A workshop that builds display and research figures sells to science centres and university laboratories. They want a full-size humanoid robot that stands, steps, crouches, gestures, hands over small objects and faces the people it talks to. Visitors should read it at once as an adult human figure with machinery inside. It needs working hands, a neck, moving eyes and a jaw.

It works indoors on dry, level floors, moves between rooms through ordinary doors and carries its own energy. Staff stand beside it, so one control within reach must cut all drive power, and legs, trunk and arms must then keep their posture. It may be supported while switched off. Technicians must be able to reach the machinery with hand tools.

The workshop is used to short runs of precise machinery. It can't make moulds or dies for this product, and a small team assembles each robot at the bench.

| Need | Target or limit |
|---|---|
| Output | 20 robots a year |
| Standing height | 1,800 mm, within 20 mm |
| Width, arms down | passes a 700 mm opening |
| Mass, ready to run | at most 60 kg |
| Load | 2 kg in each hand, lifted and placed at any reach |
| Reach, shoulder to fingertip | at least 650 mm |
| Bend of knee, hip, elbow | at least 80°, 70°, 105° |
| Supply | 48 V, on board |
| Running time | 1.2 h at 400 W average |
| Stop | cuts all drives; legs, trunk and arms hold |

---

## What a 52 kg body asks of its joints

I plan for 52 kg, plus 2 kg in each hand. An arm may weigh 4 kg, a leg 8.5 kg, and all above the waist 30 kg. The main holding cases follow, in N·m. Push-rod levers are taken at the angle of the case, or at the worst angle for the ankle.

| Axis | Case | Needs | Rated / peak |
|---|---|---|---|
| Shoulder | arm level: 2×9.81×0.611 + 4×9.81×0.25 | 22 | 21 / 52 |
| Elbow | forearm level: 2×9.81×0.32 + 1.5×9.81×0.15 | 8.5 | 21 / 52 |
| Waist pitch | 30° bow, arms out: 34×9.81×0.25×sin 30° + 2×22 | 86 | 118 / 347 |
| Hip pitch | same bow, per hip: (86 − 34×9.81×0.035)/2 | 37 | 42 / 125 |
| Hip roll | one leg: 47.5×9.81×0.104 | 48 | 35 / 82 |
| Knee | deep crouch: 49×9.81/2×0.39×sin 40° | 60 | 26 / 78 |
| Ankle pitch | weight on front pads: 56×9.81×0.075 | 41 | 49 / 146 |

Hip yaw (35 / 82) and waist yaw (42 / 125) only turn the body. Crouching, one-leg standing and a fully stretched arm are short-time cases; how long the motors stand the heat has to be worked out.

## Turn some joints, push the others

A geared motor on every axis would be simplest. At the ankle it loses: two crossed 76 mm housings, each 59 mm long, don't fit a heel 70 mm wide. Each also puts 0.59 kg of bought parts at the end of a swinging leg. Push rods everywhere lose at the shoulder, whose 220° of pitch would carry a rod through dead centre.

So waist yaw, hips, shoulders and elbows get 15 rotary modules. Knees, ankles and waist tilt get eight ball-screw drives, placed in the thigh, calf and chest. The shoulder pitch modules lie inside the chest's width, which keeps the shoulder centres 386 mm apart.

## One rotary module in three sizes

Each module holds a frameless motor, strain wave gear, crossed-roller bearing, brake, two encoders and driver. At 70% efficiency the motors give 0.31×100×0.7 = 21.7 (rated 21), 0.5×100×0.7 = 35 and 0.75×80×0.7 = 42 N·m. The housings are 66, 76 and 92 mm across.

The gear cup must not slip on its bearing ring. In the smallest size eight M4 screws grip 8×5,000×0.15×0.010 = 60 N·m against a 52 peak, and two hardened dowels back them up. A 7.5 mm bore lets the 4 mm cable run through the joint. Housings are turned aluminium and shafts turned stainless steel.

## A screw that must not spin

The 10 × 2 mm screw gives 0.37×2π×0.9/0.002 = 1,050 N continuously and 3,100 N at peak. Something must stop it turning with its nut. A keyway outside would cut the ball track, and the balls would drop into it. I have the screw drilled instead and let a bronze bush in its tail slide on a 3 mm square bar. At peak the bar carries 1,100/(0.208×3³) = 196 MPa in shear, which suits spring steel. The bush's collar ends the 58 mm stroke both ways.

At the knee the lever is 26 mm standing, 36 mm halfway and 25 mm at 90°. Bending lengthens the drive, so body weight pulls on the screw and cannot buckle it. Two drives in each calf work pitch together and roll against each other, across a bronze cross. Two more do the same at the waist.

## Metal bones under a plastic skin

A load-bearing plastic shell would save parts, but PA12 has only about a fortieth of aluminium's stiffness, and the shells need vents and openings. Bones therefore carry the load.

The thigh bone is a 50 × 30 mm channel with 4 mm side walls, open towards the knee drive in front of it. In that fixed space steel is three times as stiff as aluminium, so it is milled from 42CrMo4, as are the pelvis frame, hip brackets, spine and waist fork. The solid-edged shin and the arm bones are milled from 7075. Flat chest plates are laser-cut, and the rib plate, with its deep screw seats, is milled.

Skins, face, foot covers and fingers are laser-sintered PA12. Twenty sets a year need no mould, and bosses, honeycomb vents and grooves come in the same build. Limb walls are 2.5 mm. Half shells part 4 mm behind the limb's axis, with their joining screws at the back.

## Hands and head

Servos in the palm would crowd out the tendons, so five sit in the forearm. Each winds a closing and an opening tendon on one pulley. Bowden sheaths carry the tendons over the wrist, so bending it hardly changes their length. Each servo pulls 0.25/0.0058 = 43 N continuously. Two electric cylinders tilt the hand with 2×200×0.012 = 4.8 N·m in the straight pose; the load in the palm asks 2×9.81×0.055 = 1.1. A bought planetary actuator twists the forearm. Without a brake, a load held beside the forearm's axis could turn the hand over when the power is cut. So its motor has a brake of 0.05 N·m, which holds 0.05×200 = 10 N·m against the actuator's peak of 8. The brake takes 7 mm of length, and the forearm bone's bridge under the elbow is kept to 6 mm to make room for it.

Two servos tilt the neck through cranks and rods. A 2 kg head bowed 50° asks 2×9.81×0.18×sin 50° = 2.7 N·m. In the upright pose the rods give 2.1 rated and 6.1 peak. In the bow their lever grows from 43 to about 60 mm, which alone lifts the rating to 2.9. Leant back 50°, it falls to about 13 mm, or 0.6 N·m rated; two gas springs behind the neck add about 2×15×0.054 = 1.6. That misses a long hold, so the springs must be stronger or the lean smaller, and holding that pose is to be tested. A thin ball bearing takes the head's weight off the yaw servo. One servo works the jaw, and three move the eyes.

## Power, stop and cables

A 48 V, 12 Ah pack sits low at the back of the chest. Two 6 mm² cores behind a 60 A fuse feed a power board, with a fused branch for each limb. One power-and-data cable runs from driver to driver down each limb. The stop button on the back opens the contactor. Drives lose power and spring brakes close, while the computer stays on.

## Building and opening it

Modules and screw drives are built and run on the bench first. Then come pelvis, legs, waist, chest frame and electronics, neck and head, body shells, and arms with their hands already strung. Limb shells are closed as each limb is finished. They come off with hand tools and leave the bones and drives standing.

## Check against the brief

| Target | Verdict |
|---|---|
| 20 a year | parts: met, none needs its own mould or die; assembly: bench hours still to be worked out |
| Height | met: 1,800 mm, limit ±20 |
| 700 mm opening | met by the figure, about 560 mm wide; with its sling frame still to be worked out |
| 60 kg | met by estimate, 52 kg; to be weighed |
| 2 kg a hand | arm joints: met for lift and place, but a long hold at full stretch is just over rating; finger grip: to be tested |
| Reach | met: 291 + 265 + 78 + 86 = 720 mm, least 650 |
| Bends | met: knee 90°, hip 80°, elbow 120°; least 80°, 70°, 105° |
| 48 V on board | met: 48 V pack in the chest |
| 1.2 h at 400 W | met on paper: 480 of 576 Wh; average draw to be tested |
| Hand-tool access | met: the covers over drives and boards are screwed on, but the breast panel comes off only after the back cover, rear rib shell and battery |
| Stop | cuts all drives, from a button 1.4 m up, in reach from beside; holding is missed in a deep crouch, not shown at the hips, and to be tested at the wrists and fingers |

The knee brake holds 0.4×2π/0.002 = 1,260 N, or 32 N·m at full bend, against the crouch's 60, so the robot sinks. A brake of over 60/0.025×0.002/(2π) = 0.76 N·m must replace it, in a longer drive; whether the thigh has the length for it is still to be checked. The hip brakes hold 0.5×80 = 40 N·m against 37 in the bow, and 0.5×100 = 50 against 48 on one leg. That is too close on estimated masses: weighing must confirm it, or stronger brakes go in. Wrists, fingers and neck have no brakes; if wrists or fingers yield under 2 kg, they need self-locking drives. Unpowered, the figure tips at about 2°, so it is parked sitting or in a sling. Stopped in mid-step it could fall on someone, so it must also stand and walk in a slack sling on a wheeled frame; one that can catch it, follow it into a crouch and pass the doors has to be worked out.

Two more trade-offs remain. Full waist pitch and full roll together exceed the screw stroke, so the controller limits their sum. The elbow's output screws grip 4×5,000×0.15×0.0165 = 50 N·m against a 52 peak. The four-screw joints at the shoulders and at the backs of the largest modules are as close, so every screw there needs its full preload. Two hardened dowels back up each of these joints, as in the gear cup, at the cost of reaming. Should the elbow's screws slip, its dowels press on the bone with 52/0.024/(3×4.5) = 160 MPa, a third of what 7075 yields at. The hip roll and yaw outputs grip 6×5,000×0.15×0.0195 = 88 N·m against 82 without dowels, so they must get them too.

## It can still sink or topple

Two large changes are still to come: the stronger knee brake and the sling frame. Neither is in the model that follows. Both hold up its release, because without them the figure, or what it carries, can come down on someone beside it. The hips' brakes and dowels must be settled by then too.

design.py (build123d, millimetres) builds the pieces and their assembly, and ends with product, the parts list, where each made piece names the folder of its shop programs. Part 1 of 5:

FILE: design.py
"""Full-size humanoid robot, 1,800 tall. x is its left, -y its front. Left pieces are drawn; right ones are their mirror images."""

import math
from collections import defaultdict, namedtuple
from contextlib import contextmanager
from functools import cache

from build123d import *


X, Y, Z = Vector(1, 0, 0), Vector(0, 1, 0), Vector(0, 0, 1)

# Skeleton
ANKLE_HEIGHT = 88
SHIN = 390
THIGH = 320  # hip roll axis to knee
HIP_X, HIP_DROP = 88, 75  # hip roll axis from the middle of the hip pitch axis
WAIST_RISE = 131  # hip pitch axis to the top of the waist plate
WAIST_PIVOT = (0, 35, 46)  # universal joint over the waist plate
CHEST_RISE = 389  # waist plate to the shoulder axis
SHOULDER = (193, 16, 0)
UPPER_ARM = 291
FOREARM = 265
NECK_Y = 18
NECK_PITCH_Z, NECK_ROLL_Z, NECK_TOP = 137, 163, 200  # over the shoulder axis
HEAD_RISE = 300  # shoulder axis to the eyes

# Standing pose, degrees
LEG_BACK, LEG_OUT = 5, 5
ARM_BACK, ARM_OUT, ARM_TWIST, ELBOW_BEND = 5, 7, 15, 10

# Printed shells
WALL = 2.5
SEAM_WIDTH, SEAM_DEPTH = 1.2, 0.8
PANEL_RISE = 1.2
SPLIT = 4  # half shells part this far behind the limb's axis
POST = 9  # screw bosses
PLAY = 0.3  # between printed pieces that move

# Fasteners: pitch, clearance hole, cap head diameter
METRIC = {2: (0.4, 2.4, 3.8), 3: (0.5, 3.4, 5.5), 4: (0.7, 4.5, 7), 5: (0.8, 5.5, 8.5), 6: (1, 6.6, 10)}
PILOT = {2.2: 1.7, 2.9: 2.3}  # tapping screws in PA12
PRESS = 0.02
REAMING = 0.06  # left in a printed pin seat
BOND = 0.04  # play of a glued seat

# Rotary joint modules by strain wave size; z runs from the output face to the back
Module = namedtuple("Module", "case spline spline_pcd spline_screw spline_count count pitch_d cup boss boss_pcd boss_screw dowel_pcd output output_pcd output_screw motor stack gap_d rotor_bore back_pcd back_screw ratio rated peak")
MODULES = {
    25: Module(92, 85, 75, 4, 6, 6, 63.5, 17, 40, 30, 6, 35, 60, 48, 5, 70, 10, 51, 40, 82, 4, 80, 42, 125),
    20: Module(76, 70, 62, 3, 8, 6, 50.8, 14, 33, 24, 5, 28, 50, 39, 4, 60, 10, 43, 33, 69, 4, 100, 35, 82),
    17: Module(66, 60, 54, 3, 8, 4, 43.2, 13, 29, 20, 4, 24, 42, 33, 4, 50, 10, 35, 26, 59, 3, 100, 21, 52),
}
ROLLER_WIDTH = 10
SPLINE_WIDTH = 5
BOSS_WIDTH = 2.5
BOSS_SCREWS, BOSS_SCREW_LENGTH = 8, 12  # class 12.9, on degreased faces: M4 to 4.5, M5 to 9, M6 to 15 N m
BOSS_DOWELS, BOSS_DOWEL_D, BOSS_DOWEL_LENGTH = 2, 3, 8  # hardened; the boss is reamed in line with the bearing ring's holes
END_TURNS = 4
PLUG_WINDOW = 6
JOURNAL, BEARING_OD = 12, 18  # 6701
SHAFT_FLAT = 5.5  # drives the wave generator
BEARING_SEAT = BEARING_OD - PRESS / 2  # N7
TUBE_OD, TUBE_BORE = 9, 7.5
BRAKE_OD, BRAKE_BORE = 34, 21
DRIVER_D, DRIVER_SCREWS = 48, [(-20, 0), (20, 0)]
LEAD_WAY = 6  # through the bearing plate, for the leads of motor, thermistor and brake

# Ball screw drive; z runs from the upper eye along the rod
DRIVE_D, DRIVE_FLOOR, DRIVE_MOUTH, DRIVE_NOSE = 46, 22, 108, 119
DRIVE_PLUG = 27.2
DRIVE_LEAD_WAY, DRIVE_LEAD_RADIUS = 3, 18.4  # past the rear bearing, for the leads of motor and thermistor
DRIVE_THREAD = 42  # M42 x 1
DRIVE_BEARINGS = (41, 100)
CAP_GAP = 0.4  # under the cap's flange, so that the cap tightens on the bearings
DRIVE_STACK = (53, 83)
DRIVE_NUT = (87, 109)
SLEEVE_BORE = 12.2
SCREW_D, SCREW_LEAD, SCREW_LENGTH = 10, 2, 94
SCREW_BORE, SCREW_BORE_DEPTH = 4.5, 70
GUIDE_BAR, GUIDE_CORNER, GUIDE_LENGTH = 3, 0.2, 75  # a square bar inside the screw keeps it from turning
GUIDE_HOLE, GUIDE_LEAD_IN = GUIDE_BAR + 0.1, 0.9
GUIDE_BUSH_D, GUIDE_BUSH_LENGTH = 6, 8
STOP_COLLAR_D, STOP_COLLAR = 11.5, 2
GUIDE_FOOT_D, GUIDE_FOOT, GUIDE_HUB_D, GUIDE_HUB = 29, 1.5, 8, 5
GUIDE_PIN = (0, -7)
SCREW_RATING = (1050, 3100, 200, True)  # N rated and peak, mm a second, brake
EYE_SHANK = 26  # lower rod end, centre to shoulder
KNEE_LINK, ANKLE_ROD, WAIST_ROD = 47, 146, 74

# Wide-angle rod ends by bore: ball, neck, width, eye, eye width
EYES = {5: (14, 7.5, 15, 19, 5), 3: (9, 4.8, 10, 12.4, 3.2), 2: (6, 3.2, 7, 8.4, 2.2)}

# Servos: case length and width, axis from the near end, case below and above the ears, ear length, thickness, hole pitches and hole, top of the output
Servo = namedtuple("Servo", "length width near down up ears ear pitch across hole top")
STANDARD_SERVO = Servo(40.4, 20, 10.1, 26.7, 10, 54.5, 2.5, 49.5, 10, 3.4, 17)
MICRO_SERVO = Servo(22.8, 12, 6.1, 16, 7, 32.3, 2, 27.8, 0, 2.4, 13)
EYE_SERVO = Servo(20, 7.5, 4, 12, 4.5, 29, 1.5, 24.5, 0, 2.4, 9)
HORN_PITCH = 14
SPLINE_SEAT = 3.96  # an eye servo's spline cuts its own teeth in it; drawn round

# Pelvis, from the middle of the hip pitch axis. Rows of a skin: z, x from and to, y from and to, fullness (2 is an ellipse)
WEB, WEB_RIM = 4, 14  # frame and its screws
DECK = (55, 63)
DECK_SCREWS = [(x, y) for x in (-7, 7) for y in (-56, 56)]
WEB_BOLTS = [(-54, 24), (54, 24)]
PELVIS_SCREWS = [(-26, 59), (26, 59)]
SENSOR_AT, SENSOR_SCREWS = (26, 56), (-9, 9)
PELVIS_ROWS = [(-60, -22, 22, -14, 14, 2), (-54, -44, 44, -38, 38, 2.2), (-40, -70, 70, -60, 60, 2.4), (-15, -98, 98, -78, 79, 2.6), (24, -117, 117, -88, 90, 2.6),
               (60, -121, 121, -89, 91, 2.6), (91, -119, 119, -88, 88, 2.6), (124, -113, 113, -86, 84, 2.6)]
GROIN = [(130, 96), (108, 73, 14), (56, 74, 24), (44, -6, 40), (16, -52), (16, -70), (130, -70)]
BUTTOCK = [(130, 96), (100, 44, 20), (56, 30, 20), (16, -52), (16, -70), (130, -70)]
BAND_AT, BAND_TILT, BAND_RADIUS, BAND_WIDTH = (65, 0, -11), 50, 63, 24
BAND_SCREWS = [(-9, 0), (9, 0)]
YOKE = 10

# Thigh, from the hip roll axis
THIGH_ROWS = [(-260, -58, 54, -57, 57, 2.2), (-238, -63, 59, -63, 63, 2.2), (-176, -68, 64, -69, 69, 2.2), (-100, -70, 66, -71, 71, 2.2), (-45, -70, 66, -68, 68, 2.2),
              (0, -67, 63, -63, 63, 2.2), (46, -62, 59, -57, 57, 2.2), (90, -56, 54, -50, 50, 2.2)]
THIGH_SEAMS = (-76, -115, -238)
THIGH_BOSSES = [(x, z) for x in (-52, 50) for z in (-165, -222)]
THIGH_POSTS = [(0, -160), (0, -235)]
BONE_WIDTH, BONE_DEPTH, BONE_TOP = 50, 30, -112  # bone and knee drive
BONE_BOLTS = [(8, -121), (8, -139)]
KNEE_ANCHOR = (0, -34, -124)

# Shin, from the knee
KNEE_PIN = (0, -27, 24)
KNEE_AXLE, KNEE_DISC, KNEE_PLAY = 12, 72, 0.16
SHIN_BONE = 20
KNEE_CAP_SCREW = -32
SHIN_ROWS = [(-352, -32, 32, -31, 42, 3.1), (-300, -38, 38, -38, 45, 2.6), (-245, -46, 46, -46, 50, 2.4), (-189, -53, 53, -52, 58, 2.35), (-143, -56, 57, -55, 61, 2.35),
             (-105, -56, 56, -55, 60, 2.45), (-68, -53, 53, -52, 55, 2.45), (-34, -45, 47, -48, 44, 2.3)]
SHIN_PANELS = [(-50, -254), (-261, -281), (-287, -334)]
SHIN_BOSSES = [(-40, -47), (41, -47), (-34, -270), (34, -270)]
SHIN_POSTS = (-215, -275)
CALF_ANCHOR = (26.5, 18, -62)
CALF_SEAT = CALF_ANCHOR[0] - EYES[5][2] / 2 - SHIN_BONE / 2

# Foot, from the ankle
HEEL_EYE = (19.5, 28, 9)
ANKLE_CROSS = (12, 48, 6)  # square, length, pins
SOLE = (-80, -74)  # sole plate and load cells
SOLE_OUTLINE = [(-20, 38, 12), (-24, -86, 6), (44, -86, 6), (20, 38, 12)]
SOLE_SCREWS = [(-14, -50), (26, -50)]
ANKLE_SCREWS = [(0, -20), (0, 0), (0, 16)]
LOAD_CELLS = [(-13.5, 24), (13.5, 24), (-13, -75), (32, -75)]
HEEL_ROWS = [(-85, -25, 25, -30, 42, 2.6), (-70, -32, 32, -36, 50, 2.6), (-45, -34, 34, -38, 50, 2.6), (-12, -35, 35, -37, 47, 2.5), (2, -32, 32, -34, 46, 2.5), (13, -23, 23, -26, 44, 2.5)]
INSTEP_ROWS = [(8, -30, 31, -84, -14, 2.8), (45, -32, 44, -84, -30, 3), (80, -31, 54, -84, -49, 3.4), (104, -29, 56, -84, -59, 4)]  # forward, x, height
TOE_AXLE = (-106, -72)
TOES = [(-19, 68), (1, 61), (17, 50), (33, 43), (49, 37)]  # x, length
TOE_WIDTH, TOE_TIP, TOE_LIFT = 11, 20, 60
TOE_SPRING = [[(9.2, 3.25, 0), (9.2, 13, 2.7)], [(6.8, -3.25, 0), (6.8, -7, 0), (1, -7, 0)]]  # legs to the foot and to the big toe

# Waist, from the top of the waist plate
WAIST_PLATE = 6
WAIST_CROSS = (20, 48, 10)
FORK_SCREWS = [(x, WAIST_PIVOT[1] + y) for x in (-33.5, 33.5) for y in (-7, 7)]
STRUT_POST, REAR_POST, BELLY_POST, DRIVE_POST = (73, -56), (94, 22), (19, -77), (70, -12)
POST_EYE, DRIVE_EYE = 12, 14
GUARD_SCREWS = [(-40, 66), (40, 66)]
BELLY_EYE, SPINE_EYE = (17, -9, 68), (17, -19, 78)  # ends of the belly rod, from the belly hinge and the waist pivot
TRUNK_HOLE = (48, -36)
BELLY_PLATES = [(2, 45), (47, 92), (94, 164)]  # tip and top on the centre line, over the hinge

# Chest, from the middle of the shoulder height
SIDE_PLATE = (78, 84)  # frame and electrics
RIB_PLATE = (-223, -213)
TOP_PLATE = (48, 54)
FRAME_FRONT, FRAME_BACK, TRAY = -62, 92, 3
RIB_SCREWS, TOP_SCREWS, TRAY_SCREWS = (-52, 42, 80), (-8, 20, 48), (-195, -110)
BACK_SCREWS = (-195, -130, -20)
SPINE_SCREWS = (13, 35, 57)
WAIST_ANCHOR = (94.5, -5, -124)
WAIST_SEAT = WAIST_ANCHOR[0] - EYES[5][2] / 2 - SIDE_PLATE[1]
STRUT_TOPS = [(104, -50), (114, 32), (96, 60)]
BATTERY_SCREWS = [(60, -180), (60, -60)]
RESISTOR_SCREWS = [(36, -75), (36, -110)]
FAN_AT, FAN_PITCH = (95, -38), 40
BOARD_AT, BOARD_SIZE, BOARD_HOLES = -92, (100, 70), [(x, y) for x in (-45, 45) for y in (-30, 30)]
BOARD_FACE = FRAME_FRONT - TRAY - 8 - 1.6
BOARD_SOCKETS = {"battery": (0, -35, (0, -1)), "leg": (33, -40, (0, -1)), "converter": (18, -35, (0, -1)), "coil": (-18, -35, (0, -1)), "waist": (55, -12.5, (1, 0)), "resistor": (55, 2.5, (1, 0)), "arm": (55, 17.5, (1, 0)),
                 "fan": (37, 35, (0, 1)), "neck": (24, 35, (0, 1)), "stop": (-14, 35, (0, 1)), "computer": (3, 35, (0, 1))}  # x, z, way out
COMPUTER_SCREWS = [(-30, -92), (30, -92)]
CONVERTER_SCREWS = [(-29, -176), (29, -176)]
CONTACTOR_SCREWS = [(-12, -198), (12, -198)]
BREAST_POSTS = [(-30, -48), (30, -48), (-60, -127), (60, -127)]
PANEL_POSTS = [(94, -100), (112, -78)]
RIB_POSTS = [(-44, -190), (44, -190)]
CHEST_ROWS = [(-161, -126, 126, -92, 108, 3.2), (-150, -135, 135, -104, 110, 3.6), (-132, -141, 141, -111, 112, 4), (-80, -146, 146, -112, 114, 4.4), (-20, -148, 148, -103, 113, 4.4),
              (20, -147, 147, -90, 108, 4.4), (52, -144, 144, -70, 98, 4.2), (66, -128, 128, -56, 88, 3.6), (80, -74, 74, -40, 76, 3)]
PANEL_EDGE = [(53, 125), (57, -15), (48, -17), (53, -52), (64, -52), (78, -98, 90), (108, -140)]
RIB_ROWS = [(-335, -108, 108, -88, 72, 3), (-273, -119, 119, -91, 86, 3), (-236, -128, 128, -92, 100, 3), (-199, -135, 135, -93, 108, 3), (-162, -139, 139, -94, 112, 3)]
CELL, CELL_PITCH = 9, 10.8  # honeycomb vents
CHEST_VENT = [(-2, 2), (-2.5, 2.5), (-2, 2), (-2.5, 2.5), (-2, 2), (-2.5, 2.5), (-2, 2), (-2.5, 1.5), (-2, 1), (-1.5, 0.5)]  # first and last cell of each row
ARM_VENT = [(-0.5, 0.5), (-1, 1), (-1.5, 1.5), (-1, 1), (-1.5, 1.5), (-1, 1), (-0.5, 0.5)]
THIGH_VENT = [(-0.5, 0.5), *[(-1, 1), (-1.5, 1.5)] * 6, (-1, 1), (-0.5, 0.5)]
COLLAR, COLLAR_SCREWS, LINK_OUTER = (38, 56), (14, 34), (150, 66)
COLLAR_LINKS = [(14, 113), (30, 92)]  # y and height of the inner ends; rigid ties
SIDE_STAY = (134, 43, -150, -52)
STOP_AT, BREAKER_AT, CHARGER_AT = (0, 10), (38, 10), (-38, 10)  # on the back cover

# Neck, from the chest's origin on the neck's axis
VERTEBRAE = (99, 124, 150, 178)
NECK_POST = 24
YAW_BEARING, YAW_SCREW = (25, 32, 4), 23  # a 6705 takes the head's weight off the yaw servo
NECK_HOLE = (0, 42)  # for the head's cable
NECK_SERVO = (48, -5, 19)  # servos and cranks
NECK_CRANK, NECK_CRANK_ANGLE = 45, 12
ATLAS_FRONT, ATLAS_BACK, ATLAS_BACK_WAY = (35, -38, 186), (29, 22, 191), X.rotate(Axis.Y, -15)
NECK_STRUT = (73, 84, 24)
NECK_BRACKET_SCREWS = [(y, NECK_SERVO[2] + z) for y in (4, 28) for z in (-17, 17)]

# Head, from the middle of the eye height
SKULL_ROWS = [(-39, -66, 66, -100, 66, 2.8), (-30, -73, 73, -107, 76, 2.8), (0, -76, 76, -108, 86, 2.8), (24, -77, 77, -111, 90, 2.8), (50, -77, 77, -107, 88, 2.6),
              (69, -72, 72, -98, 82, 2.4), (85, -62, 62, -85, 72, 2.2), (98, -47, 47, -65, 54, 2.1), (108, -28, 28, -40, 30, 2), (113, -5, 5, -11, 1, 2)]
MUZZLE_ROWS = [(-68, -30, 30, -111, -46, 2.6), (-52, -33, 33, -109, -44, 2.6), (-35, -37, 37, -104, -42, 2.6)]
NOSE_ROWS = [(-55, -7, 7, -123, -97, 2), (-49, -12, 12, -130, -96, 2), (-40, -13, 13, -130, -96, 2), (-27, -12, 12, -125, -96, 2), (-8, -10, 10, -118, -96, 2.3), (12, -9, 9, -114, -96, 2.6)]
JAW_ROWS = [(-132, -32, 32, -103, 30, 2.3), (-125, -39, 39, -110, 40, 2.4), (-110, -43, 43, -111, 50, 2.3), (-96, -46, 46, -111, 56, 2.2)]
EAR = (-16, 17, 47)  # y, z, radius
SKULL_SPLIT = 38
EYE_AT, EYEBALL = (34, -84, 0), 26
HEAD_PLATE = (20, 23)  # frame and servos
HEAD_SPACERS = [(-45, 62), (25, 70)]
BASE_SCREWS = [(-6, -31), (30, -31)]
FACE_SCREWS = [(EAR[0] + y, 51) for y in (-6, 6)]
SKULL_BOSSES = [(-46, 62), (46, 62)]
EYE_BRACKET_SCREWS = [(-48, 14), (-48, 28)]
JAW_PIVOT, JAW_PIN = (0, -54), (-66, -88)
JAW_SERVO, JAW_CRANK_PIN = (-28, -12), (-56, -14)
JAW_ROD_X = 42

# Arm, from the shoulder centre; forearm, from the elbow
CAP_ROWS = [(-27, -63, 63, -125, 69, 2.2), (-10, -63, 63, -120, 66, 2.2), (4, -60, 60, -112, 61, 2.2), (15, -57.5, 56, -104, 55.5, 2.2)]  # outward, y, height
CAP_SCREWS = [(-24, -9), (-24, 9)]
ARM_ROWS = [(-270, -40, 40, -50, 50, 2.3), (-237, -43, 43, -54, 54, 2.3), (-185, -45, 45, -56, 55, 2.3), (-127, -44, 44, -53, 52, 2.3), (-98, -42, 42, -47, 47, 2.2), (-72, -41, 41, -42, 42, 2)]
ARM_BOSSES = [(x, z) for x in (-35, 35) for z in (-155, -205)]
ARM_POSTS, ARM_BACK_FACE = [(0, -135), (0, -195)], 24
BICEPS_ANCHOR = (13, -36, -120)
ELBOW_PIN = (13, -38, -20)
STAY_FOOT = (-20, -94)
TWIST = (-39, -101)  # twist actuator and servo tray
TWIST_SCREWS = [(-9, -4), (9, -4)]
FOREARM_POSTS = (-76, -94)
FOREARM_BOSSES = [(s * x, z) for s in (-1, 1) for x, z in ((35, -80), (32, -118))]
FOREARM_ROWS = [(-249, -22, 22, -22, 22, 2), (-238, -25, 25, -25, 25, 2), (-206, -29, 29, -29, 29, 2), (-151, -35, 35, -35, 35, 2), (-99, -40, 40, -40, 40, 2), (-68, -42, 42, -42, 42, 2), (-42, -38, 38, -40, 40, 2)]
FOREARM_PANELS = [(-62, -100), (-107, -122), (-127, -220)]
FINGER_SERVOS = [-115 - 13 * k for k in range(5)]
PULLEY_AT = (-12.5, -5.3)  # middle of the pulleys' grooves
SHEATH_WALL, SHEATH_SPREAD = (-19, -16.5), 4.5  # stops each pulley's two sheaths, this far above and below it
FERRULE, FERRULE_SEAT, TENDON_HOLE = 2.5, 1.5, 1.2  # the sheath's liner runs on through the small hole, and keeps the tendon off its edge
WRIST_CROSS = (6, 25, 3)
WRIST_ANCHOR, WRIST_EYE = (12, 9, -180), (12, 9, 0)

# Hand, from the wrist
FINGERS = {"index": (-37, -78, 0), "middle": (-19, -78, 5), "ring": (-1, -73, 10), "little": (17, -73, 18)}  # y, z, bend at the knuckle
FINGER_CURL = (14, 32)
WRIST_YOKE, WRIST_EAR, PALM_SCREWS = (-14, -10), 4.6, (-8, 8)
HAND_PLATE_SCREWS = [(-29, -46), (-16, -24)]
PULLEY_RADIUS = 5.8  # to the middle of the tendon
PHALANGES = (34, 24, 28)
CURL_SHARES = (1, 0.8, 0.4)  # the tendons set only the sum of a digit's bends, and what it grips shares them out; fixed shares
FINGER_D, TONGUE, TENDON_X = 15, 6, 3.8  # one size for all digits
PHALANX_FACE, TENDON_WAY = -7.4, 1.6
TENDON_LEVER = 5.9  # a closing tendon's lever grows from TENDON_X as its joint bends; the mean
SHEATH_STOP = 11  # the sheaths end in the palm this far over the knuckles
THUMB_AT, THUMB_WAY, THUMB_AXIS = (-12, -44, -27), (-13, -8, -28), (9, 2, -5)
PALM_ROWS = [(-70, -10, 11, -46, 26, 4), (-45, -11, 12, -44, 27, 4), (-22, -11, 12, -36, 25, 3.5), (-11, -8, 8, -22, 19, 3)]


# ---------------------------------------------------------------- Features

NEW_TAPS, TAPS = [], {}  # tapped holes of the piece in hand, and of each finished piece


def at(origin, z, y=None):
    """A frame with its z, and as nearly as can be its y, along the given ways."""
    z = Vector(z).normalized()
    y = Vector(y) if y is not None else (Y if abs(z.Y) < 0.9 else Z)
    return Plane(origin, x_dir=y.cross(z), z_dir=z).location


def point(frame, *p):
    return (frame * Pos(Vector(*p))).position


def way(frame, v):
    return point(frame, v) - frame.position


def join(*solids):
    add(list(solids), clean=False)


def cut(*solids):
    add(list(solids), mode=Mode.SUBTRACT, clean=False)


def keep(solid):
    add(solid, mode=Mode.INTERSECT, clean=False)


def block(x0, x1, y0, y1, z0, z1):
    return Solid.make_box(abs(x1 - x0), abs(y1 - y0), abs(z1 - z0), Plane((min(x0, x1), min(y0, y1), min(z0, z1))))


def rod(a, b, d):
    a, b = Vector(a), Vector(b)
    return Solid.make_cylinder(d / 2, (b - a).length, Plane(a, z_dir=b - a))


def ball(centre, d):
    return Solid.make_sphere(d / 2, Plane(centre))


def outline(corners):
    """A face through corners (u, v) or (u, v, radius)."""
    spots, arcs = [Vector(c[0], c[1]) for c in corners], []
    for k, (corner, p) in enumerate(zip(corners, spots)):
        radius = corner[2] if len(corner) > 2 else 0
        a, b = (spots[k - 1] - p).normalized(), (spots[(k + 1) % len(spots)] - p).normalized()
        half = math.acos(max(-1, min(1, a.dot(b)))) / 2
        arcs.append([p + a * (radius / math.tan(half)), p + (a + b).normalized() * (radius / math.sin(half) - radius), p + b * (radius / math.tan(half))] if radius else [p])
    edges = []
    for arc, following in zip(arcs, arcs[1:] + arcs[:1]):
        if len(arc) == 3:
            edges.append(Edge.make_three_point_arc(*arc))
        if (following[0] - arc[-1]).length > 1e-6:
            edges.append(Edge.make_line(arc[-1], following[0]))
    return Face(Wire(edges))


def prism(axis, corners, start, end):
    """An outline extruded along an axis; its corners are (y, z), (x, z) or (x, y)."""
    plane, along = {"x": (Plane.YZ, X), "y": (Plane.XZ, Y), "z": (Plane.XY, Z)}[axis]
    return Solid.extrude(Pos(along * start) * (plane * outline(corners)), along * (end - start))


def turned(profile):
    """An outline of (diameter, z) revolved about z."""
    return Solid.revolve(Plane.XZ * outline([(c[0] / 2, *c[1:]) for c in profile]), 360, Axis.Z)


def ring(bore, d, z0, z1):
    return turned([(bore, z0), (d, z0), (d, z1), (bore, z1)])


def flipped(corners):
    return [(-c[0], *c[1:]) for c in corners]


def both(corners):
    """Half an outline, continued by its mirror image."""
    return corners + [c for c in flipped(corners)[::-1] if c[0]]


def oblong(u0, u1, v0, v1, radius):
    return [(u0, v0, radius), (u1, v0, radius), (u1, v1, radius), (u0, v1, radius)]


def beside(line, by):
    """An open line of corners, moved to its left."""
    spots, moved = [Vector(c[0], c[1]) for c in line], []
    for k, (corner, p) in enumerate(zip(line, spots)):
        a = (p - spots[k - 1] if k else spots[1] - p).normalized()
        b = (spots[k + 1] - p).normalized() if k + 1 < len(spots) else a
        q = p + Z.cross(a + b) * (by / (1 + a.dot(b)))
        moved.append((q.X, q.Y, corner[2] - by * math.copysign(1, a.cross(b).Z) if len(corner) > 2 else 0))
    return moved


def stroke(line, width=SEAM_WIDTH):
    return beside(line, width / 2) + beside(line, -width / 2)[::-1]


def front_seams(*lines, back=0):
    return [prism("y", stroke(line), -150, back) for line in lines]


def level_seams(*heights):
    return [block(-160, 160, -160, 160, z - SEAM_WIDTH / 2, z + SEAM_WIDTH / 2) for z in heights]


def polar(radius, angle):
    return radius * math.cos(math.radians(angle)), radius * math.sin(math.radians(angle))


def honeycomb(axis, rows, u, top, start, end):
    cell = [polar(CELL / math.sqrt(3), 30 + 60 * k) for k in range(6)]
    centres = [(u + (first + k) * CELL_PITCH, top - row * CELL_PITCH * math.sqrt(3) / 2) for row, (first, last) in enumerate(rows) for k in range(round(last - first) + 1)]
    return [prism(axis, [(a + p, b + q) for p, q in cell], start, end) for a, b in centres]


def bolt_circle(frame, count, pcd, z=0):
    return [point(frame, *polar(pcd / 2, 360 / count * (k if count % 4 else k + 0.5)), z) for k in range(count)]


def holes(mouths, along, d, depth, kind="drill", through=True, sink=0, bore=None):
    """Drilled, reamed or tapped holes; sink is a countersink's diameter, bore a counterbore's diameter and depth."""
    mouth = [(sink, 0), (d, (sink - d) / 2)] if sink else [(bore[0], 0), bore, (d, bore[1])] if bore else [(d, 0)]
    core, run_out = (d - METRIC[d][0], 1.6 * METRIC[d][0]) if kind == "tap" else (d, 0)
    floor = [(0, depth)] if through else [*([(core, depth), (core, depth + run_out)] if run_out else []), (0, depth + run_out + 0.18 * core)]
    tool = turned([(0, 0), *mouth, (d, depth), *floor])
    cut(*[at(p, along) * tool for p in mouths])


def tapped(mouths, along, size, depth, through=False):
    holes(mouths, along, size, depth, "tap", through)
    NEW_TAPS.extend({"male": False, "d": size, "pitch": METRIC[size][0], "from": list(Vector(p)), "to": list(Vector(p) + along * depth)} for p in mouths)


def male(d, start, end, pitch=None):
    return {"male": True, "d": d, "pitch": pitch or METRIC[d][0], "from": [0, 0, start], "to": [0, 0, end]}


def female(d, start, end, pitch=None):
    return male(d, start, end, pitch) | {"male": False}


def clearance(mouths, along, size, depth, sunk=False, bored=0):
    holes(mouths, along, METRIC[size][1], depth, sink=2.24 * size * sunk, bore=(METRIC[size][2] + 1, bored) if bored else None)


def pin_seat(a, b, d, through=True):
    """A hole that is printed small, and reamed to grip a pin."""
    along = Vector(b) - Vector(a)
    holes([a], along.normalized(), d - PRESS - REAMING, along.length, "ream", through)


def spline_seat(mouth, along, depth, through=True):
    """A hole that is printed small, and reamed to grip an eye servo's spline."""
    holes([mouth], along, SPLINE_SEAT - REAMING, depth, "ream", through)


def pivot_seat(mouth, along, d, depth):
    """A hole in metal that is reamed H7 under size, to grip an ISO 2338 m6 pin."""
    holes([mouth], along, d - PRESS, depth, "ream")


def pilots(mouths, along, size=2.9, depth=9):
    cut(*[rod(p, Vector(p) + along * depth, PILOT[size]) for p in mouths])


def section(z, x0, x1, y0, y1, n, widest=None):
    """A skin's outline at one height."""
    x, y, edges = (x0 + x1) / 2, (y0 + y1) / 2 if widest is None else widest, []
    for half, depth in (((x1 - x0) / 2, y1 - y), ((x0 - x1) / 2, y0 - y)):
        rays = [polar(1, 15 * k) for k in range(13)]
        spots = [Vector(x + half * c / (r := (abs(c) ** n + abs(s) ** n) ** (1 / n)), y + depth * s / r, z) for c, s in rays]
        edges.append(Edge.make_spline(spots, [Y * (depth * math.pi / 12), Y * (-depth * math.pi / 12)], parameters=list(range(13)), scale=False))
    return Wire(edges)


def evened(rows, count):
    """Rows at even steps on curves that pass through the given ones without overshoot."""
    steps = [math.hypot(b[0] - a[0], max(abs(v - u) for u, v in zip(a[1:5], b[1:5]))) for a, b in zip(rows, rows[1:])]
    rates = [[(v - u) / h for u, v in zip(a, b)] for a, b, h in zip(rows, rows[1:], steps)]
    slopes = [rates[0], *([2 * p * q / (p + q) if p * q > 0 else 0 for p, q in zip(a, b)] for a, b in zip(rates, rates[1:])), rates[-1]]
    even = []
    for i in range(count):
        s, k = i * sum(steps) / (count - 1), 0
        while k < len(steps) - 1 and s > steps[k]:
            s, k = s - steps[k], k + 1
        t, h = s / steps[k], steps[k]
        even.append([(1 + 2 * t) * (1 - t) ** 2 * a + t * (1 - t) ** 2 * h * p + t * t * (3 - 2 * t) * b + t * t * (t - 1) * h * q for a, b, p, q in zip(rows[k], rows[k + 1], slopes[k], slopes[k + 1])])
    return even


def skin(rows, inset=0.0, shut=(), widest=None):
    """A loft through rows, inset under their surface. Inset by WALL or more, it runs past its ends, but for those in shut (0, -1)."""
    rows, sections = evened(rows, 2 * len(rows)), []
    for k, row in enumerate(rows):
        below, above = rows[max(k - 1, 0)], rows[min(k + 1, len(rows) - 1)]
        flare = [(above[i] - below[i]) / (above[0] - below[0]) * (-1) ** i for i in range(1, 5)]
        rise = inset * math.sin(math.atan(sum(flare) / 4))
        if k == 0 and 0 not in shut or k == len(rows) - 1 and -1 not in shut:
            rise = (1 if k else -1) * (inset >= WALL)
        sides = [row[i] + (-1) ** i * (s * rise - inset * math.hypot(1, s)) for i, s in enumerate(flare, 1)]
        sections.append(section(row[0] + rise, *sides, row[5], widest))
    return Solid.make_loft(sections)


def seamed(rows, seams, shut=()):
    """A solid skin with grooves where the seams cross it."""
    join(skin(rows))
    cut(*seams)
    join(skin(rows, SEAM_DEPTH, shut))


def within(rows, inset, *solids, shut=()):
    """What lies of bosses or panels inside a skin."""
    body = skin(rows, inset, shut)
    return [piece for solid in solids for piece in (solid & body).solids()]


def half_shell(shell, rows, bosses, back):
    """The front or back half of a shell, with bosses for tapping screws that go in from behind."""
    join(shell)
    join(*within(rows, WALL / 2, *[rod((x, -90, z), (x, 90, z), POST) for x, z in bosses]))
    keep(block(-200, 200, SPLIT, 200 if back else -200, -400, 200))
    if back:
        screw_wells(bosses, SPLIT)
    else:
        pilots([(x, SPLIT, z) for x, z in bosses], -Y, depth=8)


def screw_wells(spots, face):
    """Holes from behind that leave a floor of 3 on the face."""
    cut(*[at((x, face, z), Y) * turned([(0, -1), (3.4, -1), (3.4, 3), (6.4, 3), (6.4, 130), (0, 130)]) for x, z in spots])


def mirrored(piece):
    with BuildPart() as other:
        join(piece.mirror(Plane.YZ))
    for tap in NEW_TAPS:
        tap["from"][0], tap["to"][0] = -tap["from"][0], -tap["to"][0]
    return other.part


# ---------------------------------------------------------------- Where the drives lie in their links


def stations(size):
    """Along a module: the circular spline's seat, the two ends of the stator stack, the back face."""
    m = MODULES[size]
    seat = ROLLER_WIDTH + m.cup
    return seat, seat + 9, seat + 9 + m.stack, seat + 25 + m.stack


def length(size):
    return stations(size)[3]


def lead_ends(size):
    """How far from a module's axis its motor leads leave the end turns, and meet the driver board."""
    return MODULES[size].gap_d / 2 + 3, DRIVER_D / 2 - 2


def output_bolts(size, frame, under=0):
    return bolt_circle(frame, MODULES[size].count, MODULES[size].output_pcd, -under)


def back_bolts(size, frame, over=0):
    return bolt_circle(frame, 4, MODULES[size].back_pcd, length(size) + over)


def joint_dowels(size, frame, back=False, over=0):
    """Where two dowels cross the plane of a module's output face, or of its back."""
    x, y = polar(MODULES[size].back_pcd / 2, 30) if back else (MODULES[size].dowel_pcd / 2, 0)
    return [point(frame, s * x, y, length(size) * back + over) for s in (-1, 1)]


def dowel_holes(mouths, along, depth, through=True):
    holes(mouths, along, BOSS_DOWEL_D, depth, "ream", through)


def ear_holes(servo, frame, z=0):
    middle = servo.length / 2 - servo.near
    return [point(frame, x, middle + y, z) for x in sorted({-servo.across / 2, servo.across / 2}) for y in (-servo.pitch / 2, servo.pitch / 2)]


def horn_holes(frame, over=0):
    return [point(frame, 0, y, STANDARD_SERVO.top + over) for y in (-HORN_PITCH / 2, HORN_PITCH / 2)]


def servo_seat(servo, frame, size, depth=8):
    cut(frame * block(-servo.width / 2 - PLAY, servo.width / 2 + PLAY, -servo.near - PLAY, servo.length - servo.near + PLAY, -servo.down - 1, 1))
    pilots(ear_holes(servo, frame), way(frame, -Z), size, depth)


BRACKET = 6
HIP_FACE = WEB + length(25)
SHOULDER_FACE = SIDE_PLATE[1] + length(17) - SHOULDER[0]
WAIST_MODULE = at((0, 0, WAIST_RISE - WAIST_PLATE), -Z, -X)
HIP_PITCH_MODULE = at((HIP_FACE, 0, 0), -X, Y)
ROLL_MODULE = at((0, 28, 0), -Y, X + Z)
HIP_YAW_MODULE = at((0, 0, -MODULES[20].case / 2 - 1 - BRACKET - length(20)), Z, X)
SHOULDER_PITCH_MODULE = at((SHOULDER_FACE, 0, 0), -X, -Z)
ARM_TWIST_MODULE = at((0, 0, -MODULES[17].case / 2 - 1 - BRACKET - length(17)), Z, Y)
ELBOW_MODULE = at((27, 0, 0), -X, -Z)
NECK_SERVO_SEAT = at(NECK_SERVO, -X, Y)
YAW_SERVO_SEAT = at((0, NECK_Y, NECK_TOP + STANDARD_SERVO.top - HEAD_RISE), -Z, -Y)
JAW_SERVO_SEAT = at((HEAD_PLATE[0] - STANDARD_SERVO.ear, *JAW_SERVO), X, Z)
TILT_SERVO_SEAT = at((4, EYE_AT[1], 0), X, Y)
PAN_SERVO_SEATS = [at((x, 0, EYEBALL / 2 + 5.5), -Z, Y) for x in (EYE_AT[0], -EYE_AT[0])]
FINGER_SERVO_SEATS = [at((-2, PULLEY_AT[1], z), -X, Y) for z in FINGER_SERVOS]
THUMB_SEAT = at(THUMB_AT, -Vector(THUMB_WAY), THUMB_AXIS)
NECK_CRANK_SEAT = Pos(NECK_SERVO) * Rot(-NECK_CRANK_ANGLE, 0, 0) * at((0, 0, 0), -X, Y)
NECK_ROD_FOOT = point(NECK_CRANK_SEAT, 0, -NECK_CRANK, STANDARD_SERVO.top + 4 + EYES[3][2] / 2)
NECK_ROD = (Vector(ATLAS_FRONT) + Y * NECK_Y - NECK_ROD_FOOT).length - 20
BELLY_ROD = (Vector(WAIST_PIVOT) + Vector(SPINE_EYE) - Vector(0, BELLY_POST[1], POST_EYE) - Vector(BELLY_EYE)).length - 20


# ---------------------------------------------------------------- Standard parts


def hexagon(across, z0, z1):
    return prism("z", [polar(across / math.sqrt(3), 60 * k) for k in range(6)], z0, z1)


def make_cap_screw(size, long):
    with BuildPart() as screw:
        join(turned([(0, -long), (size, -long), (size, 0), (METRIC[size][2], 0), (METRIC[size][2], size), (0, size)]))
        cut(hexagon(0.8 * size, 0.45 * size, size))
    return screw.part


def make_countersunk_screw(size, long):
    with BuildPart() as screw:
        join(turned([(0, -long), (size, -long), (size, -0.62 * size), (2.24 * size, 0), (0, 0)]))
        cut(hexagon(0.63 * size, -0.44 * size, 0))
    return screw.part


def make_tapping_screw(size, long):
    with BuildPart() as screw:
        join(turned([(0, -long), (0.2 * size, -long), (size, 0.8 * size - long), (size, 0), (1.9 * size, 0), (1.9 * size, 0.48 * size), (1.25 * size, 0.83 * size), (0, 0.83 * size)]))
    return screw.part


def make_nut(size):
    across, high, collar = {2: (4, 1.6, 0), 3: (5.5, 2.4, 4), 5: (8, 4.7, 6.2)}[size]
    with BuildPart() as nut:
        join(hexagon(across, 0, high))
        if collar:
            join(turned([(0, high), (0.94 * across, high), (0.8 * across, collar), (0, collar)]))
        Hole(size / 2)
    return nut.part


def make_pin(d, long):
    # a knurled pin is drawn without its knurl
    with BuildPart() as pin:
        join(ring(0, d, 0, long))
        chamfer(pin.edges().filter_by(GeomType.CIRCLE), 0.1 * d)
    return pin.part


def make_ring(bore, d, width):
    """A bearing ring, seal, magnet ring, encoder ring, brake part or spacer."""
    with BuildPart() as piece:
        with BuildSketch():
            Circle(d / 2)
            Circle(bore / 2, mode=Mode.SUBTRACT)
        extrude(amount=width)
    return piece.part


def make_cable_bush(hole):
    with BuildPart() as bush:
        join(turned([(hole - 1.6, -6), (hole, -6), (hole, 0), (hole + 0.8, 0), (hole + 0.8, 1), (hole - 1.6, 1, 0.6)]))
    return bush.part


def make_standoff(long, stud_length):
    with BuildPart() as standoff:
        join(hexagon(5.5, 0, long))
        tapped([(0, 0, long)], -Z, 3, min(8, long - 2))
        if stud_length:
            join(ring(0, 3, -stud_length, 0))
        else:
            tapped([(0, 0, 0)], Z, 3, 8)
    return standoff.part


def make_torsion_spring(bore, start, end, legs):
    with BuildPart() as spring:
        join(at((0, 0, 0), X) * ring(bore, bore + 1.8, start, end))
        for leg in legs:
            for a, b in zip(leg, leg[1:]):
                join(rod(a, b, 0.8))
            join(*[ball(bend, 0.9) for bend in leg[1:-1]])
    return spring.part


def make_eye_ball(bore):
    d, neck, width = EYES[bore][:3]
    with BuildPart() as piece:
        Sphere(d / 2)
        Cylinder(neck / 2, width)
        Hole(bore / 2)
    return piece.part


def make_eyed(bore, profile):
    """A rod end's eye, its bore along x, on a round body along z."""
    d, _, _, eye, width = EYES[bore]
    with BuildPart() as piece:
        Cylinder(eye / 2, width, rotation=(0, 90, 0))
        join(turned([(0, d / 2 + 0.4), (width - 0.4, d / 2 + 0.4), (width - 0.4, eye / 2 + 0.2), *profile]))
        Sphere(d / 2 + 0.03, rotation=(0, 90, 0), mode=Mode.SUBTRACT)
    return piece.part


def make_drive_eye():
    return make_eyed(5, [(9, 12), (9, 14), (6, 14), (6, DRIVE_FLOOR - 0.5), (0, DRIVE_FLOOR - 0.5)])


def make_rod_eye():
    return make_eyed(5, [(7.5, 14), (7.5, EYE_SHANK), (5, EYE_SHANK), (5, 15), (0, 15)])


def make_small_eye():
    return make_eyed(3, [(5, 8.5), (5, 10), (3, 10), (3, 16), (0, 16)])


def make_gas_spring_barrel():
    return make_eyed(3, [(4, 10), (9.8, 18), (9.8, 78), (7.5, 80), (7.5, 108), (4.1, 108), (4.1, 11), (0, 11)])


def make_gas_spring_rod():
    return make_eyed(3, [(4, 9), (4, 107), (0, 107)])


def make_wrist_cylinder_case():
    return make_eyed(2, [(3, 6), (12, 9), (12, 50), (6, 53), (3.1, 53), (3.1, 18), (0, 18)])


def make_wrist_cylinder_rod():
    return make_eyed(2, [(3, 7), (3, 55), (0, 55)])


def make_servo_case(servo):
    middle = servo.length / 2 - servo.near
    with BuildPart() as case:
        join(prism("z", oblong(-servo.width / 2, servo.width / 2, -servo.near, servo.length - servo.near, 1), -servo.down, servo.up))
        join(block(-servo.width / 2, servo.width / 2, middle - servo.ears / 2, middle + servo.ears / 2, 0, servo.ear))
        holes(ear_holes(servo, Pos()), Z, servo.hole, servo.ear)
        cut(ring(0, 4.1, servo.up - 6, servo.up))
    return case.part


def make_servo_horn():
    s = STANDARD_SERVO
    with BuildPart() as horn:
        join(turned([(0, s.up - 6), (4, s.up - 6), (4, s.up + 0.1), (9, s.up + 0.1), (9, s.top - 4), (20, s.top - 4), (20, s.top), (0, s.top)]))
        tapped(horn_holes(Pos()), -Z, 3, 4, through=True)
    return horn.part


def make_servo_pulley():
    s = MICRO_SERVO
    with BuildPart() as pulley:
        join(turned([(0, s.up - 6), (4, s.up - 6), (4, s.up + 0.1), (12.4, s.up + 0.1), (12.4, s.up + 2), (11, s.up + 2), (11, s.top - 1), (12.4, s.top - 1), (12.4, s.top), (0, s.top)]))
    return pulley.part


def make_servo_spline():
    with BuildPart() as spline:
        join(ring(0, 4, EYE_SERVO.up - 6, EYE_SERVO.top))
    return spline.part


def make_stator(d, gap_d, stack):
    with BuildPart() as stator:
        join(turned([(gap_d, 0), (gap_d + 2.6, 0), (gap_d + 2.6, -END_TURNS, 1), (d - 4, -END_TURNS, 1), (d - 4, 0), (d, 0),
                     (d, stack), (d - 4, stack), (d - 4, stack + END_TURNS, 1), (gap_d + 2.6, stack + END_TURNS, 1), (gap_d + 2.6, stack), (gap_d, stack)]))
    return stator.part


# ---------------------------------------------------------------- Rotary joint modules


def make_module_housing(size):
    m, (seat, front, back, end) = MODULES[size], stations(size)
    with BuildPart() as housing:
        join(turned([(m.spline + 1, 5), (m.case - 1, 5), (m.case, 5.5), (m.case, end - 0.5), (m.case - 1, end), (m.motor + 1.6, end), (m.motor + 1, end - 0.3),
                     (m.motor + 1, back + 8), (m.motor + BOND, back + 8), (m.motor + BOND, front), (m.motor - 3, front), (m.motor - 3, seat + 4.5),
                     (BEARING_OD + 0.6, seat + 4.5), (BEARING_SEAT, seat + 4.2), (BEARING_SEAT, seat + 1.5), (16, seat + 1.5), (16, seat + 0.5),
                     (m.pitch_d + 2, seat + 0.5), (m.pitch_d + 2, seat), (m.spline + BOND, seat), (m.spline + BOND, 5.5)]))
        cut(block(-7, 7, m.motor / 2 - 2, m.case, end - PLUG_WINDOW, end))
        tapped(bolt_circle(Pos(), m.spline_count, m.spline_pcd, seat), Z, m.spline_screw, 6.2)
        tapped(back_bolts(size, Pos()), -Z, m.back_screw, 9.5)
        if size != 20:  # there the screws alone grip 103 N m against a peak of 82
            dowel_holes(joint_dowels(size, Pos(), back=True), -Z, 5, through=False)
    return housing.part


def spline_screw(size):
    """Length of the screws through bearing and circular spline, and where their heads bear."""
    long = 25 if size == 25 else 20
    return long, stations(size)[0] + 5 - long


def make_roller_outer_ring(size):
    m, skirt = MODULES[size], stations(size)[0] - SPLINE_WIDTH
    with BuildPart() as outer:
        join(turned([(m.output + 4, 1), (m.spline, 1), (m.spline, skirt), (m.pitch_d + 2, skirt), (m.pitch_d + 2, ROLLER_WIDTH - 0.5), (m.output + 0.1, ROLLER_WIDTH - 0.5), (m.output + 0.1, 3), (m.output + 4, 3)]))
        clearance(bolt_circle(Pos(), m.spline_count, m.spline_pcd), Z, m.spline_screw, skirt, bored=spline_screw(size)[1])
    return outer.part


def make_roller_inner_ring(size):
    m = MODULES[size]
    with BuildPart() as inner:
        join(ring(TUBE_OD + BOND, m.output, 0, ROLLER_WIDTH))
        tapped(output_bolts(size, Pos()), Z, m.output_screw, ROLLER_WIDTH, through=True)
        tapped(bolt_circle(Pos(), BOSS_SCREWS, m.boss_pcd), Z, m.boss_screw, ROLLER_WIDTH, through=True)
        holes(bolt_circle(Pos(), BOSS_DOWELS, m.dowel_pcd), Z, BOSS_DOWEL_D, ROLLER_WIDTH, "ream")
    return inner.part


def make_flexspline(size):
    m = MODULES[size]
    d, boss = m.pitch_d - 0.3, m.boss
    with BuildPart() as cup:
        join(turned([(11, 0), (boss, 0), (boss, 0.6), (d, 0.6, 1.5), (d, m.cup), (d - 1.4, m.cup), (d - 1.4, 1.3, 0.8), (boss, 1.3), (boss, BOSS_WIDTH), (11, BOSS_WIDTH)]))
        clearance(bolt_circle(Pos(), BOSS_SCREWS, m.boss_pcd), Z, m.boss_screw, BOSS_WIDTH)
        holes(bolt_circle(Pos(), BOSS_DOWELS, m.dowel_pcd), Z, BOSS_DOWEL_D, BOSS_WIDTH, "ream")
    return cup.part


def make_circular_spline(size):
    m = MODULES[size]
    with BuildPart() as spline:
        join(ring(m.pitch_d, m.spline, 0, SPLINE_WIDTH))
        clearance(bolt_circle(Pos(), m.spline_count, m.spline_pcd), Z, m.spline_screw, SPLINE_WIDTH)
    return spline.part


def make_wave_generator(size):
    d = MODULES[size].pitch_d - 2
    with BuildPart() as plug:
        join(turned([(JOURNAL + BOND, -1), (18, -1), (18, 1.5), (d - 12, 1.5), (d - 12, 0), (d, 0), (d, SPLINE_WIDTH - 0.3), (JOURNAL + BOND, SPLINE_WIDTH - 0.3)]))
        join(block(-7, -SHAFT_FLAT - BOND / 2, -4, 4, -1, SPLINE_WIDTH - 0.3))
    return plug.part


def make_rotor_shaft(size):
    m, (seat, front, back, _) = MODULES[size], stations(size)
    d, hub, nose, tail = JOURNAL + PRESS / 2, m.rotor_bore - BOND, seat - SPLINE_WIDTH - 1, back + 11.3
    with BuildPart() as shaft:
        join(turned([(9.6, nose), (d - 0.6, nose), (d, nose + 0.3), (d, seat + 5.5), (14, seat + 5.5), (14, front + 1), (hub - 1, front + 1), (hub, front + 1.5), (hub, back - 1.5), (hub - 1, back - 1),
                     (16, back - 1), (16, back + 1.5), (14 - BOND, back + 1.5), (14 - BOND, back + 3.5), (d, back + 3.5), (d, tail - 0.3), (d - 0.6, tail), (9.6, tail)]))
        cut(block(-7, -SHAFT_FLAT, -4, 4, nose, seat - 0.3))
    return shaft.part

def make_bearing_plate(size):
    d = MODULES[size].motor + 1 - BOND
    with BuildPart() as plate:
        join(turned([(BEARING_OD + 0.6, -4.5), (BRAKE_BORE - BOND, -4.5), (BRAKE_BORE - BOND, 0), (d - 0.6, 0), (d, 0.3), (d, 2), (16, 2), (16, -0.5), (BEARING_SEAT, -0.5), (BEARING_SEAT, -4.2)]))
        tapped([(x, y, 2) for x, y in DRIVER_SCREWS], -Z, 2, 2, through=True)
        holes([(0, -round(sum(lead_ends(size)) / 2), 2)], -Z, LEAD_WAY, 2)
    return plate.part


def make_cable_tube(size):
    return make_ring(TUBE_BORE, TUBE_OD, length(size) - 0.7)


def make_joint_driver():
    with BuildPart() as board:
        join(ring(13, DRIVER_D, 2, 3.2), *[rod((x, y, 0), (x, y, 2), 4.5) for x, y in DRIVER_SCREWS])
        join(*[Rot(0, 0, 130 + 20 * k) * block(-2.5, 2.5, 16.5, 22.5, 3.2, 4.2) for k in range(6)])  # bridge
        join(block(-6.6, 6.6, 17, 24.5, 2.4, 5.8))  # three keyed bus sockets
        clearance([(x, y, 0) for x, y in DRIVER_SCREWS], Z, 2, 3.2)
    return board.part


def make_angle_bracket(size):
    """Closes the backs of a roll module and of the twist module under it."""
    m, twist = MODULES[size], HIP_YAW_MODULE if size == 20 else ARM_TWIST_MODULE
    r, face = m.case / 2, ROLL_MODULE.position.Y - length(size)
    floor, half = -r - 1, 0.75 * r

    def leaf(root):
        neck = root + 3.5
        tangent = polar(r, math.degrees(math.atan2(neck, half) + math.acos(r / math.hypot(half, neck))))
        Circle(r)
        add(outline(both([tangent, (half, neck, 12), (half, root - BRACKET)])[::-1]))
        with Locations((0, root - BRACKET - r)):
            Rectangle(2 * r, 2 * r, mode=Mode.SUBTRACT)

    with BuildPart() as bracket:
        with BuildSketch(Plane.XZ.offset(-face)):
            leaf(floor)
        extrude(amount=BRACKET)
        with BuildSketch(Plane.XY.offset(floor)):
            leaf(face)
        extrude(amount=-BRACKET)
        clearance(back_bolts(size, ROLL_MODULE, BRACKET), Y, m.back_screw, BRACKET, sunk=True)
        clearance(back_bolts(size, twist, BRACKET), -Z, m.back_screw, BRACKET, sunk=True)
        if size == 17:
            cut(prism("z", oblong(-27, 27, -4.5, 4.5, 4.4), floor - BRACKET, floor))  # cable way to the twist module's tube
            tapped([(0, face - BRACKET, 0)], Y, 3, BRACKET, through=True)
            dowel_holes(joint_dowels(17, twist, back=True), Z, BRACKET)
            dowel_holes([(s * p.X, face, p.Z) for s in (-1, 1) for p in joint_dowels(17, ROLL_MODULE, back=True)], -Y, BRACKET)  # a pair for each side of the body
    return bracket.part


# ---------------------------------------------------------------- Ball screw drives

HOUSING_THREAD = [female(DRIVE_THREAD, DRIVE_MOUTH, DRIVE_MOUTH - 9, 1)]
CAP_THREAD = [male(DRIVE_THREAD, DRIVE_BEARINGS[1], DRIVE_MOUTH - 2, 1)]


def stud_threads(long):
    return [male(5, -8, -1.5), male(5, long + 8, long + 1.5)]


def make_drive_housing():
    thread = DRIVE_MOUTH - 9
    with BuildPart() as housing:
        join(turned([(0, 14), (20, 14), (DRIVE_D, 27), (DRIVE_D, DRIVE_MOUTH), (DRIVE_THREAD, DRIVE_MOUTH), (DRIVE_THREAD, thread), (DRIVE_THREAD + 0.4, thread), (DRIVE_THREAD + 0.4, thread - 2),
                     (40 + BOND, thread - 2), (40 + BOND, DRIVE_STACK[0]), (37, DRIVE_STACK[0]), (37, DRIVE_BEARINGS[0] + 7), (32.6, DRIVE_BEARINGS[0] + 7), (32 - PRESS / 2, DRIVE_BEARINGS[0] + 6.7), (32 - PRESS / 2, DRIVE_BEARINGS[0]),
                     (GUIDE_FOOT_D + BOND, DRIVE_BEARINGS[0]), (GUIDE_FOOT_D + BOND, DRIVE_FLOOR), (0, DRIVE_FLOOR)]))
        tapped([(0, 0, 14)], Z, 6, DRIVE_FLOOR - 14, through=True)
        holes([(*GUIDE_PIN, 14)], Z, 3, DRIVE_FLOOR - 14, "ream")  # pin that keys the guide foot
        holes([(0, DRIVE_D / 2, DRIVE_PLUG)], -Y, 9, 10)
        holes([(0, DRIVE_LEAD_RADIUS, DRIVE_FLOOR - 2)], Z, DRIVE_LEAD_WAY, DRIVE_STACK[0] - DRIVE_FLOOR + 2)
    return housing.part


def make_drive_cap():
    """Its fine thread sets the two bearings free of play; threadlocker keeps the setting."""
    seat, flange = DRIVE_BEARINGS[1], DRIVE_MOUTH + CAP_GAP
    with BuildPart() as cap:
        join(turned([(37.6, seat), (DRIVE_THREAD - 1.4, seat), (DRIVE_THREAD, seat + 0.7), (DRIVE_THREAD, DRIVE_MOUTH - 2), (40.4, DRIVE_MOUTH - 2), (40.4, flange), (DRIVE_D, flange), (DRIVE_D, DRIVE_MOUTH + 4),
                     (20, DRIVE_MOUTH + 4), (20, DRIVE_NOSE), (SCREW_D + 0.1, DRIVE_NOSE), (SCREW_D + 0.1, DRIVE_NUT[1] + 1), (21, DRIVE_NUT[1] + 1), (21, seat + 8),
                     (33, seat + 8), (33, seat + 7), (37 - PRESS / 2, seat + 7), (37 - PRESS / 2, seat + 0.3)]))
        holes([(0, 10, DRIVE_NOSE - 3.5)], -Y, 3, 3, through=False)  # takes a pin spanner
    return cap.part


def make_drive_rotor():
    back, front = DRIVE_BEARINGS
    with BuildPart() as sleeve:
        join(turned([(SLEEVE_BORE, 28), (13.4, 28), (14 - BOND, 28.3), (14 - BOND, back - 1), (19.4, back - 1), (20 + PRESS / 2, back - 0.7), (20 + PRESS / 2, back + 7), (22 - BOND, back + 7), (22 - BOND, DRIVE_STACK[1]),
                     (27.5, DRIVE_STACK[1]), (27.5, front), (25 + PRESS / 2, front), (25 + PRESS / 2, front + 6.7), (24.4, front + 7), (19.6, front + 7), (19 + BOND, front + 6.7), (19 + BOND, DRIVE_NUT[0]), (SLEEVE_BORE, DRIVE_NUT[0])]))
    return sleeve.part


def make_ball_screw():
    """Its ball track is whole from end to end. The soft core is drilled from the tail for the guide bar, and reamed H7 for the bush."""
    with BuildPart() as screw:
        join(ring(0, SCREW_D, -SCREW_LENGTH, 0))
        holes([(0, 0, -SCREW_LENGTH)], Z, SCREW_BORE, SCREW_BORE_DEPTH, through=False)
        holes([(0, 0, -SCREW_LENGTH)], Z, GUIDE_BUSH_D, GUIDE_BUSH_LENGTH + 0.5, "ream", through=False, sink=GUIDE_BUSH_D + 0.6)
        tapped([(0, 0, 0)], -Z, 5, 10)
    return screw.part


def make_guide_bar():
    with BuildPart() as bar:
        with BuildSketch():
            RectangleRounded(GUIDE_BAR, GUIDE_BAR, GUIDE_CORNER)
        extrude(amount=GUIDE_LENGTH)
    return bar.part


def guide_mouth(z, out, chamfer=0.4):
    """The profile of the lead-in to a square hole in a face at z, from the face inward."""
    return [(GUIDE_HOLE + 2 * chamfer, z), (GUIDE_HOLE, z - chamfer * out)]


def guide_hole(z0, z1):
    half = GUIDE_HOLE / 2
    cut(block(-half, half, -half, half, z0, z1))


def make_guide_bush():
    """Pressed into the screw's tail with retaining compound, it slides greased on the guide bar. Its collar ends the stroke on the guide foot and on the nut."""
    d, long = GUIDE_BUSH_D + PRESS, GUIDE_BUSH_LENGTH
    with BuildPart() as bush:
        join(turned([*guide_mouth(-STOP_COLLAR, -1, GUIDE_LEAD_IN)[::-1], (STOP_COLLAR_D - 0.6, -STOP_COLLAR), (STOP_COLLAR_D, 0.3 - STOP_COLLAR), (STOP_COLLAR_D, 0),
                     (d, 0), (d, long - 0.3), (d - 0.6, long), *guide_mouth(long, 1)]))
        guide_hole(-STOP_COLLAR, long)
    return bush.part


def make_guide_foot():
    """Holds the guide bar on the housing's floor: centred by the bore, keyed by a pin."""
    d, hub = GUIDE_FOOT_D, GUIDE_HUB_D
    with BuildPart() as foot:
        join(turned([(GUIDE_HOLE, 0), (d - 0.6, 0), (d, 0.3), (d, GUIDE_FOOT), (hub, GUIDE_FOOT), (hub, GUIDE_HUB - 0.3), (hub - 0.6, GUIDE_HUB), *guide_mouth(GUIDE_HUB, 1)]))
        guide_hole(0, GUIDE_HUB)
        holes([(*GUIDE_PIN, 0)], Z, 3.1, GUIDE_FOOT)
    return foot.part


def make_drive_board():
    with BuildPart() as board:
        join(ring(GUIDE_HUB_D + 0.5, 28, 0, 3), block(-4.5, 4.5, 8, 13, 3, 4.5))
        cut(block(-4.5, 4.5, 13, 15, 1.5, 3))  # mouth of the bus sockets
    return board.part


def stud(z, out):
    """The profile of an M5 stud on a shoulder at z, from the shoulder to the tip."""
    return [(3.9, z), (3.9, z + 1.5 * out), (5, z + 1.5 * out), (5, z + 7.4 * out), (3.8, z + 8 * out), (0, z + 8 * out)]


def make_ankle_rod():
    with BuildPart() as push_rod:
        join(turned([*stud(0, -1)[::-1], (7.5, 0), (7.5, ANKLE_ROD), *stud(ANKLE_ROD, 1)]))
    return push_rod.part


def make_waist_rod():
    with BuildPart() as push_rod:
        join(turned([*stud(0, -1)[::-1], (7.5, 0), (7.5, 18), (11, 20), (11, WAIST_ROD - 1), (9, WAIST_ROD), *stud(WAIST_ROD, 1)]))
    return push_rod.part


def make_knee_link():
    """Twin blades from the ball screw to the knee pin."""
    with BuildPart() as link:
        with BuildSketch(Plane.YZ):
            add(outline([(-6, 0), (6, 0), (6, KNEE_LINK + 6, 5.9), (-6, KNEE_LINK + 6, 5.9)]))
        extrude(amount=11, both=True)
        cut(prism("y", oblong(-5, 5, 8, 70, 1.5), -7, 7))
        pivot_seat((11, 0, KNEE_LINK), -X, 6, 22)
        clearance([(0, 0, 0)], Z, 5, 8)
    return link.part


def make_cross(square, long, pin):
    """The bronze cross of a universal joint: one pin through it, one in each end."""
    with BuildPart() as cross:
        Box(square - 0.1, long - 0.1, square)
        holes([(square / 2, 0, 0)], -X, pin + 0.05, square, "ream")
        for s in (-1, 1):
            holes([(0, s * long / 2, 0)], Y * -s, pin + 0.05, long / 4, through=False)
    return cross.part


# ---------------------------------------------------------------- Pelvis


def make_pelvis_deck():
    with BuildPart() as deck:
        with BuildSketch(Plane.XY.offset(DECK[0])):
            add(outline(oblong(-38, 38, -66, 66, 4)))
        extrude(amount=DECK[1] - DECK[0])
        clearance(back_bolts(25, WAIST_MODULE, 8), Z, 4, 8, sunk=True)
        dowel_holes(joint_dowels(25, WAIST_MODULE, back=True), -Z, 8)
        clearance([(x, y, DECK[1]) for x, y in DECK_SCREWS], -Z, 6, 8)
        holes([(0, 0, DECK[1])], -Z, 20, 8)
        tapped([(SENSOR_AT[0] + x, SENSOR_AT[1], DECK[1]) for x in SENSOR_SCREWS], -Z, 3, 8, through=True)
        tapped([(x, 66, z) for x, z in PELVIS_SCREWS], -Y, 3, 9)
        clearance([(x, -58, DECK[1]) for x, _ in PELVIS_SCREWS], -Z, 3, 8, bored=5)
    return deck.part
